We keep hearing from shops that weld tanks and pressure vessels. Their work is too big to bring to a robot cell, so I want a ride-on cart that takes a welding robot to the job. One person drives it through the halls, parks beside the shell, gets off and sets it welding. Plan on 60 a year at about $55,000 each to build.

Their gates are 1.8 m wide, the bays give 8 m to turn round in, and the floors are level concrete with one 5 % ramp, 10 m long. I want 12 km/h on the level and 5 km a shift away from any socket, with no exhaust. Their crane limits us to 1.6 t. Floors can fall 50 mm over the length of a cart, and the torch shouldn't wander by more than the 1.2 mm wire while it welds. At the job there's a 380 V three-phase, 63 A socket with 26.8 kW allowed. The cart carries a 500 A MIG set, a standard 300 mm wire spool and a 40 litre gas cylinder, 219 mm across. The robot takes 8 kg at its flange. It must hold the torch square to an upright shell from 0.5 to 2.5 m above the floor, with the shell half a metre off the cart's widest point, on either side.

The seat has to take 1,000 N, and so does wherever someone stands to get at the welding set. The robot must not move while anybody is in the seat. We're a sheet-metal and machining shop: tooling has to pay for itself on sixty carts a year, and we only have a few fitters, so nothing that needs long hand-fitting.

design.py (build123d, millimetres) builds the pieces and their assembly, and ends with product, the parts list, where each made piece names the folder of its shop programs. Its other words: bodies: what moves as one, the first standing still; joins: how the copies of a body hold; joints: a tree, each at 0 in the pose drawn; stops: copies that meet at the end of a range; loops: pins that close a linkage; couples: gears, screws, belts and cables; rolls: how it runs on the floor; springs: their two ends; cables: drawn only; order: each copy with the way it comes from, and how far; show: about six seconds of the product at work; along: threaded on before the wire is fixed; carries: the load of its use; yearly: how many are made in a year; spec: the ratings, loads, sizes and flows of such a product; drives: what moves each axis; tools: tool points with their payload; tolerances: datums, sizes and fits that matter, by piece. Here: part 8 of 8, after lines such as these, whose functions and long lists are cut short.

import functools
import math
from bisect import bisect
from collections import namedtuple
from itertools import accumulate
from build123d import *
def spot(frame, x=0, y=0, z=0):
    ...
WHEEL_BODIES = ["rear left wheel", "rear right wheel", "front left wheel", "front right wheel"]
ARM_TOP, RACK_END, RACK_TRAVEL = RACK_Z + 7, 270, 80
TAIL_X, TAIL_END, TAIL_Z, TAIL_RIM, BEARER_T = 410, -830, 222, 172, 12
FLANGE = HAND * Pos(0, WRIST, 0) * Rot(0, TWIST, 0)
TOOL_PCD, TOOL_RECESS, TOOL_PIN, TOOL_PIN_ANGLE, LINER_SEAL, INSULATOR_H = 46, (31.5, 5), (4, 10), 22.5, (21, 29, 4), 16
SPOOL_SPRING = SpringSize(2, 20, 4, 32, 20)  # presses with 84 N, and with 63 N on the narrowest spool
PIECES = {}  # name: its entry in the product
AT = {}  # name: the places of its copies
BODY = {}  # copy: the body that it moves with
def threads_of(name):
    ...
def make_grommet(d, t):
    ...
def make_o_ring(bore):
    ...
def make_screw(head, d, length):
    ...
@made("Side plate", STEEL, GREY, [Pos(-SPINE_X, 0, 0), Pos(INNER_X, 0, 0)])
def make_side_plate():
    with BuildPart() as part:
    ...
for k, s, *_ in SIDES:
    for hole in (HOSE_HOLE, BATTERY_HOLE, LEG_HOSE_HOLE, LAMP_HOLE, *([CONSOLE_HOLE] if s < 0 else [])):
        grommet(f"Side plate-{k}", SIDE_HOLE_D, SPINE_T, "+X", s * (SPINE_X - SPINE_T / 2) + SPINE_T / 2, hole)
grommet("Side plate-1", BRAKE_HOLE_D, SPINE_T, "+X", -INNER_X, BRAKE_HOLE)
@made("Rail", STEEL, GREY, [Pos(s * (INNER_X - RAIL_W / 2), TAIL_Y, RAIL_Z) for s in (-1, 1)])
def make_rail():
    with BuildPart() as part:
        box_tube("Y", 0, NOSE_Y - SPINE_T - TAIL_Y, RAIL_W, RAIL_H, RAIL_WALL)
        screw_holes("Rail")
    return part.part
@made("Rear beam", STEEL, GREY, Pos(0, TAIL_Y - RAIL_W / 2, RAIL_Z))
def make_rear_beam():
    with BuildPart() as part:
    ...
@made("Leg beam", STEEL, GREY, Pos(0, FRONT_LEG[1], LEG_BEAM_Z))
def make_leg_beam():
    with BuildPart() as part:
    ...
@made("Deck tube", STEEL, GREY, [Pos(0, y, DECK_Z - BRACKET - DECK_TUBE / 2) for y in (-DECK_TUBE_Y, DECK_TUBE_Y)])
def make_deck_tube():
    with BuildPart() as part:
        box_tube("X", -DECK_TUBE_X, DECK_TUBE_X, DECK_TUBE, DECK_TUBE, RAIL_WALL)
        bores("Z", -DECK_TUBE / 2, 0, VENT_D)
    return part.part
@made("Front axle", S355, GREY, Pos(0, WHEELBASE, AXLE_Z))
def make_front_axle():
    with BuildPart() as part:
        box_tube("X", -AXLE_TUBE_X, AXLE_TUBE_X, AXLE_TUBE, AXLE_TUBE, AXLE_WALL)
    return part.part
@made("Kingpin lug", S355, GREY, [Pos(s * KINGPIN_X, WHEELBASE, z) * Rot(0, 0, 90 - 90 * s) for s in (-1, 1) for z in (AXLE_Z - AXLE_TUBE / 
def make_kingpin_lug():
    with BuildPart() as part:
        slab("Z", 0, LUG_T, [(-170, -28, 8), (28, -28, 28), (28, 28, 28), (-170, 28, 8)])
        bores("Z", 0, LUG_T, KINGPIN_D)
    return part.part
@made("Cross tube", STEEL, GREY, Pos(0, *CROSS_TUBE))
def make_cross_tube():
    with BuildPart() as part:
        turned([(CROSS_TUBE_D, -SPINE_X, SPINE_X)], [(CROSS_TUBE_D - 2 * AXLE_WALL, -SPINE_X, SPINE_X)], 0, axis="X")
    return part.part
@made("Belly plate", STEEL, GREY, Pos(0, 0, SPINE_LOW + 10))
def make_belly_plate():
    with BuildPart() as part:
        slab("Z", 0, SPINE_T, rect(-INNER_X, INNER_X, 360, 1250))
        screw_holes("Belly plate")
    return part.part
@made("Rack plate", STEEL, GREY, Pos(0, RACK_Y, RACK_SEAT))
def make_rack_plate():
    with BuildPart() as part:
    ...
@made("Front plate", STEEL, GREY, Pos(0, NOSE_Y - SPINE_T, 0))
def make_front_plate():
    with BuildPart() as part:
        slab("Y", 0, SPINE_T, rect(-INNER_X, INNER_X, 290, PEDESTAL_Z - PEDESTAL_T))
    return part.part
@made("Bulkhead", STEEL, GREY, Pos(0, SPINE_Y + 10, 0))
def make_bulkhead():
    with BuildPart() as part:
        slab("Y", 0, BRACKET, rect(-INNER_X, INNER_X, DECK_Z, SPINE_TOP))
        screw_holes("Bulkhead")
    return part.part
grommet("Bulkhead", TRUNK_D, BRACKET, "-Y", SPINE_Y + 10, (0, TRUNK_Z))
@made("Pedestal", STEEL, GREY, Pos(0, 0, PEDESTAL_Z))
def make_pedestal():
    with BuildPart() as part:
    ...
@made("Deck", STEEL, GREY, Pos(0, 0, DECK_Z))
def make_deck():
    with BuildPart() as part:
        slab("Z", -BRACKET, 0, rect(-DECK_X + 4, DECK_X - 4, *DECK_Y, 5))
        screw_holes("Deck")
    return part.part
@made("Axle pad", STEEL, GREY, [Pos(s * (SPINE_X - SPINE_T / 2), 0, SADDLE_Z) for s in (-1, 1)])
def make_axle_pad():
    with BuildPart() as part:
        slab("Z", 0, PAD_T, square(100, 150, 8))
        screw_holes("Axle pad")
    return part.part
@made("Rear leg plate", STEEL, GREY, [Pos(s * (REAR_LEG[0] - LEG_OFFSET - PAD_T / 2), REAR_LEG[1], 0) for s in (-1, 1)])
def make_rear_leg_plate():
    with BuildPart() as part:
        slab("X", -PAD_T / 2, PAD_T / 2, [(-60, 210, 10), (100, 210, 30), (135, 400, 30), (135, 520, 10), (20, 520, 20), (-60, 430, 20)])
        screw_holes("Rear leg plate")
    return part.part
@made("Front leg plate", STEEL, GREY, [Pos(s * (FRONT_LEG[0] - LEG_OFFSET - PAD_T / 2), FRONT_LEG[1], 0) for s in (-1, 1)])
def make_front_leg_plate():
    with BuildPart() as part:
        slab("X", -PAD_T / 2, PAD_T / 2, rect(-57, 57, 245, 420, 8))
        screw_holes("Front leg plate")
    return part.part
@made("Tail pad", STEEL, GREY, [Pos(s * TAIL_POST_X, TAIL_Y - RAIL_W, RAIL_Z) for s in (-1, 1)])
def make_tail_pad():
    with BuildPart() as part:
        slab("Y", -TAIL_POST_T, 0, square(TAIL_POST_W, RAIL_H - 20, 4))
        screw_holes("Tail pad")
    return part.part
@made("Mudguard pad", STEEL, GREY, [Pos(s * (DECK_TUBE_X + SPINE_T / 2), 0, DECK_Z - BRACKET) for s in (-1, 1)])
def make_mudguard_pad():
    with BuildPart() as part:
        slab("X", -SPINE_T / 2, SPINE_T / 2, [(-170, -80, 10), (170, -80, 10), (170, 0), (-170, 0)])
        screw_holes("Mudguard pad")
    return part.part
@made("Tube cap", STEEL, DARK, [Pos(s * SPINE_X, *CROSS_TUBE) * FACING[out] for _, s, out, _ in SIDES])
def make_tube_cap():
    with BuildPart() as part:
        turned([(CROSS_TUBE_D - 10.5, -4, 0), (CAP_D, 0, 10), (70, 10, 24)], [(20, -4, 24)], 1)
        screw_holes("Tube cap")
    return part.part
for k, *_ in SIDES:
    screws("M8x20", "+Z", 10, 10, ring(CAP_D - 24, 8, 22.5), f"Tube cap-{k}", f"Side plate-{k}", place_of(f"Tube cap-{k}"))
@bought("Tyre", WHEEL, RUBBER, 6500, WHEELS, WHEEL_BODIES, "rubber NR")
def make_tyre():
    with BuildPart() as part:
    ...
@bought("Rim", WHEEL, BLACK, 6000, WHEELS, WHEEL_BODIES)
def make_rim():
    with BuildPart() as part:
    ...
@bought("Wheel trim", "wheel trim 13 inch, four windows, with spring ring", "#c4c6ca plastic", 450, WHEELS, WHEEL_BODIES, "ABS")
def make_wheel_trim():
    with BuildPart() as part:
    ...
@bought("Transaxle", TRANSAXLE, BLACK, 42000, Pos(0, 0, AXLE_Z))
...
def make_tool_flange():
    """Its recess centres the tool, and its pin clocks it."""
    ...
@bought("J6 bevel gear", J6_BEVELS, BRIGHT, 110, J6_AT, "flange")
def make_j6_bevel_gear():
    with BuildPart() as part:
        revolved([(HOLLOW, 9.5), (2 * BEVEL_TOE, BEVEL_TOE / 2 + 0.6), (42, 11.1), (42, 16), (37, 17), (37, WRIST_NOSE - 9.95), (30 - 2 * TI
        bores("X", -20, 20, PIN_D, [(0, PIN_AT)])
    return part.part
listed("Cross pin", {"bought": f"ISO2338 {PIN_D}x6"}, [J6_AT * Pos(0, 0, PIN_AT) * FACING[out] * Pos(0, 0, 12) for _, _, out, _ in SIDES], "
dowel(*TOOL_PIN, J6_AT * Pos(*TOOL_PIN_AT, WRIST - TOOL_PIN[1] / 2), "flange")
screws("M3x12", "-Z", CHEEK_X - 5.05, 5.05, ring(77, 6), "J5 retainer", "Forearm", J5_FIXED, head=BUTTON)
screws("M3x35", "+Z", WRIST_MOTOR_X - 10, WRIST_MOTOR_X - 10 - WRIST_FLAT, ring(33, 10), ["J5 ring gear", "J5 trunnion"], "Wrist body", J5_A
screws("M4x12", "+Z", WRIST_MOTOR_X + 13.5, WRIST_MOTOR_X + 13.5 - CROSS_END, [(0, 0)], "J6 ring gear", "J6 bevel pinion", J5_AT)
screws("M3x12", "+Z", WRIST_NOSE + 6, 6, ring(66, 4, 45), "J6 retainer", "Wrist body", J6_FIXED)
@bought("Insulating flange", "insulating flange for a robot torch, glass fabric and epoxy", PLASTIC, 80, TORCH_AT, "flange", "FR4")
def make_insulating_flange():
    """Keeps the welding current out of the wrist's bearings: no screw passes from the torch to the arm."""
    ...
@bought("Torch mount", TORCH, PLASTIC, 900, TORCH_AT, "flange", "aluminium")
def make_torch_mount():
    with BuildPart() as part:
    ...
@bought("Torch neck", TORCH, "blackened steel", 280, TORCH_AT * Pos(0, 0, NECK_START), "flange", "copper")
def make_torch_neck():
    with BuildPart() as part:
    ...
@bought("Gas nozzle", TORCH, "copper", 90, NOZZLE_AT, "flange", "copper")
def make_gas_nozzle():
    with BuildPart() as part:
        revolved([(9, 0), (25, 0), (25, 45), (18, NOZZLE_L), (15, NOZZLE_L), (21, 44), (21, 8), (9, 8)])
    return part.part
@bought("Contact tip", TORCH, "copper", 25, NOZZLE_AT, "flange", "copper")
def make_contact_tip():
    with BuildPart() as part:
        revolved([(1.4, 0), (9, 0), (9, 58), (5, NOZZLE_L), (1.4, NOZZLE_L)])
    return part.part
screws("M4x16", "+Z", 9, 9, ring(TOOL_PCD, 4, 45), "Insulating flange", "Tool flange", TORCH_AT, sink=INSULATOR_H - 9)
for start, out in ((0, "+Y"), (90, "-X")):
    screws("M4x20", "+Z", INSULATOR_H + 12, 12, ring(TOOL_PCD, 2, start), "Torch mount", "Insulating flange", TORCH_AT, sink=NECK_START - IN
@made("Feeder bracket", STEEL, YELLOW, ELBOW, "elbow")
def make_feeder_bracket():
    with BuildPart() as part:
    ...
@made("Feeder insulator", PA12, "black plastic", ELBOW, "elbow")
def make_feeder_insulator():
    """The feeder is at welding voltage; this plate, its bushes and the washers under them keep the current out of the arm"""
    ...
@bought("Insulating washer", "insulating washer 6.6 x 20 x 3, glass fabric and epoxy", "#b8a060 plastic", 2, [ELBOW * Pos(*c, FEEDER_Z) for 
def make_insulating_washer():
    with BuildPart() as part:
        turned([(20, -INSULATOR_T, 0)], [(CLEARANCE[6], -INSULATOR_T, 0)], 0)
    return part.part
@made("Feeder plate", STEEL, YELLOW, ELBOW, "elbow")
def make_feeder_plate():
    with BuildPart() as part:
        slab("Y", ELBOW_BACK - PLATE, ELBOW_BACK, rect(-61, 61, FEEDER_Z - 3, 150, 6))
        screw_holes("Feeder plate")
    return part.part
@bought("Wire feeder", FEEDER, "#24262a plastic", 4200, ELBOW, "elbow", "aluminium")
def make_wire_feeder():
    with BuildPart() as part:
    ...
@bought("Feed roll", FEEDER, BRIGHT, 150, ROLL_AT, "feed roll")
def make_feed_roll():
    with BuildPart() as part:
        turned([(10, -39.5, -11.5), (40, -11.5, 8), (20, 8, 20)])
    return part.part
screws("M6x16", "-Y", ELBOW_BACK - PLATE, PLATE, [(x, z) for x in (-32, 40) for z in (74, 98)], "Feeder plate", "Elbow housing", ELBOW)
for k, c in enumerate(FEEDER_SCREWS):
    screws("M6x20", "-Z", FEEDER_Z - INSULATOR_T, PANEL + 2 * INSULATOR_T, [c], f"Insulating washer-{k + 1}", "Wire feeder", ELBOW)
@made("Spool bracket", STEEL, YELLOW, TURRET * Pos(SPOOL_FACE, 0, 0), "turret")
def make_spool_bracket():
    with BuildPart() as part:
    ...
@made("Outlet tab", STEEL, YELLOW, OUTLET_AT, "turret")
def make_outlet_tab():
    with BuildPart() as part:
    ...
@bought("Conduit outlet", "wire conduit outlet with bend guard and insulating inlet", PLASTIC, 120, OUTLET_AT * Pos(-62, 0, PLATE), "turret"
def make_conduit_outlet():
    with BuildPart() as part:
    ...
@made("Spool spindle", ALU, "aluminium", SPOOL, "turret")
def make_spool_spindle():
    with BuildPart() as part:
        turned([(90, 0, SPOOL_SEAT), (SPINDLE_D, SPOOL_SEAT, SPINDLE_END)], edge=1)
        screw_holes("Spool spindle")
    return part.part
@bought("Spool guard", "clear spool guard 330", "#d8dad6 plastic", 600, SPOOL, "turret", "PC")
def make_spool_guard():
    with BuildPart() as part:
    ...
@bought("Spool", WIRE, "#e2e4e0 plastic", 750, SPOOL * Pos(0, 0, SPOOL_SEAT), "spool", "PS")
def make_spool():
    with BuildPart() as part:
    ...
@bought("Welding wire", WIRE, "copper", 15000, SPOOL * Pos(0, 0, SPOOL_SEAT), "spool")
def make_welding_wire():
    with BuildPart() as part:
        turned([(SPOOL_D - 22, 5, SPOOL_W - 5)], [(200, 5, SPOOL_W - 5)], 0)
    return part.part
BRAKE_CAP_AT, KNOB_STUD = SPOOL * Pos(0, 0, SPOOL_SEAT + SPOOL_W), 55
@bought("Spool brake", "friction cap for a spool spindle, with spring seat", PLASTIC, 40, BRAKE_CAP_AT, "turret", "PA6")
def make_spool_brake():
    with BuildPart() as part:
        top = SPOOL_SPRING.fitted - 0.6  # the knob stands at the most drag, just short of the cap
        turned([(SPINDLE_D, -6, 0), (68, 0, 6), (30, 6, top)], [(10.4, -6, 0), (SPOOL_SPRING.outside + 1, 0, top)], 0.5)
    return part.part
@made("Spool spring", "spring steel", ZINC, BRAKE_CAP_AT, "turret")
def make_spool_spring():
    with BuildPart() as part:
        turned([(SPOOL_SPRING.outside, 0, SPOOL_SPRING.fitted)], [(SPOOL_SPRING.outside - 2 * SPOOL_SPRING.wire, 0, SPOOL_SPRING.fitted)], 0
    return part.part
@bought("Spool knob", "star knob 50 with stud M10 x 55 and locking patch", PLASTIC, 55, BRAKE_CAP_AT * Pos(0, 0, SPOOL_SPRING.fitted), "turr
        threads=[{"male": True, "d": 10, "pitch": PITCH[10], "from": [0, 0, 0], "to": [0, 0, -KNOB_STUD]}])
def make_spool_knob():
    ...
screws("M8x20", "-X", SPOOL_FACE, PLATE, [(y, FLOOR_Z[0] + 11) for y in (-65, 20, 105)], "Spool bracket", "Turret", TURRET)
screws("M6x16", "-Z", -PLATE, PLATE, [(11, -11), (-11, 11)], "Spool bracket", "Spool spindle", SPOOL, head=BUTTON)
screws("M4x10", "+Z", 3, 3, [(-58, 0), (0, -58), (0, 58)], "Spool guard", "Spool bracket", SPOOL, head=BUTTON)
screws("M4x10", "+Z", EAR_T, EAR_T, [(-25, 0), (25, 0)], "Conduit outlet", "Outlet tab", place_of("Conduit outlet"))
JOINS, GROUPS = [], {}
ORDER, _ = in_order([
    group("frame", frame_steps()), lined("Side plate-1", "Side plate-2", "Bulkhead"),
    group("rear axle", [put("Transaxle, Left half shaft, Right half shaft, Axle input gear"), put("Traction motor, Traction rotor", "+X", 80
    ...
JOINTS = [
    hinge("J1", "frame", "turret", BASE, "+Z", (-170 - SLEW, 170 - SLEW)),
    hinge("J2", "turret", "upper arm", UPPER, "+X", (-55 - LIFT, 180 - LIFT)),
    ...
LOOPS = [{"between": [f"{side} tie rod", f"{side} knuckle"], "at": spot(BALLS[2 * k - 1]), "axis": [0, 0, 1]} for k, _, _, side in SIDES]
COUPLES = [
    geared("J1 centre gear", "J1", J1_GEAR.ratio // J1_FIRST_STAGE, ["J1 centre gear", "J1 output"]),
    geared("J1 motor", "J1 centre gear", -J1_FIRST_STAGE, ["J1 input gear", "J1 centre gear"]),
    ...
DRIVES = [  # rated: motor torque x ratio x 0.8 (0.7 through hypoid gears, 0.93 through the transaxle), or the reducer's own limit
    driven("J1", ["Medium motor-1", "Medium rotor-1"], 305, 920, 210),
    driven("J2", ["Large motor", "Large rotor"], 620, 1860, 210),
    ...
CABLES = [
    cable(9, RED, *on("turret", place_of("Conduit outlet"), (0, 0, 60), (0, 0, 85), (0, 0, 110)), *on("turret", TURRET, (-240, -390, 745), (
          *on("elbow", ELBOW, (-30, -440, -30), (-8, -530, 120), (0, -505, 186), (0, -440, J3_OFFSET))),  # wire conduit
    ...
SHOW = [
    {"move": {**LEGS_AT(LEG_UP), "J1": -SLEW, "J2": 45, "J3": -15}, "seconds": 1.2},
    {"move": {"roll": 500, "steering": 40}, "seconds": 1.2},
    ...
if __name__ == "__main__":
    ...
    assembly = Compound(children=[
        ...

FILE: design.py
        AT["Grommet 35x3"][0] * make_grommet(35, 3),  # Grommet 35x3-1
        *[at * make_grommet(50, 8) for at in AT["Grommet 50x8"]],  # Grommet 50x8
        *[at * make_grommet(60, 2) for at in AT["Grommet 60x2"]],  # Grommet 60x2
        *[at * make_grommet(60, 3) for at in AT["Grommet 60x3"]],  # Grommet 60x3
        AT["Grommet 90x2"][0] * make_grommet(90, 2),  # Grommet 90x2-1
        AT["Grommet 90x5"][0] * make_grommet(90, 5),  # Grommet 90x5-1
        AT["O-ring 112"][0] * make_o_ring(112),  # O-ring 112-1
        AT["O-ring 130"][0] * make_o_ring(130),  # O-ring 130-1
        *[at * make_o_ring(184) for at in AT["O-ring 184"]],  # O-ring 184
        *[at * make_o_ring(82) for at in AT["O-ring 82"]],  # O-ring 82
        *[at * make_screw("Wheel bolt", 12, 20) for at in AT["Wheel bolt M12x20"]],  # Wheel bolt M12x20
    ])

for name, entry in PIECES.items():
    if "bought" in entry and threads_of(name):
        entry["threads"] = entry.get("threads", []) + threads_of(name)

product = {
    "name": "Ride-on mobile welding robot",
    "yearly": 60,
    "pieces": PIECES,
    "bodies": {body: [copy for copy in BODY if BODY[copy] == body] for body in dict.fromkeys(BODY.values())},
    "joints": JOINTS,
    "loops": LOOPS,
    "couples": COUPLES,
    "drives": DRIVES,
    "joins": JOINS,
    "stops": [{"joint": "steering", "at": s * RACK_TRAVEL, "between": ["Steering rack-1", "Rack housing-1"]} for s in (-1, 1)],
    "springs": [{"copy": "Spool spring-1", "from": ["turret", spot(BRAKE_CAP_AT)], "to": ["turret", spot(BRAKE_CAP_AT, 0, 0, SPOOL_SPRING.fitted)]}],
    "rolls": {"along": [0, 1, 0], "wheels": [[body, f"Tyre-{k + 1}"] for k, body in enumerate(WHEEL_BODIES)]},
    "tools": [{"on": "Tool flange-1", "at": spot(FLANGE), "payload_kg": 8}],
    "tolerances": TOLERANCES,
    "cables": CABLES,
    "order": ORDER,
    "show": SHOW,
    "carries": [{"on": ["Seat-1"], "newtons": 1000}],
    "spec": {
        "grams": 1400000, "volts": 380, "watts": 26800, "mates": [["Tool flange-1", f"PCD {TOOL_PCD}"]],
        "loads": [{"on": "Tail platform-1", "newtons": 1000, "way": [0, 0, -1], "at": [0, TAIL_END + 20, TAIL_Z]}, {"in": "Leg cylinder-1", "bar": 100}],
    },
}
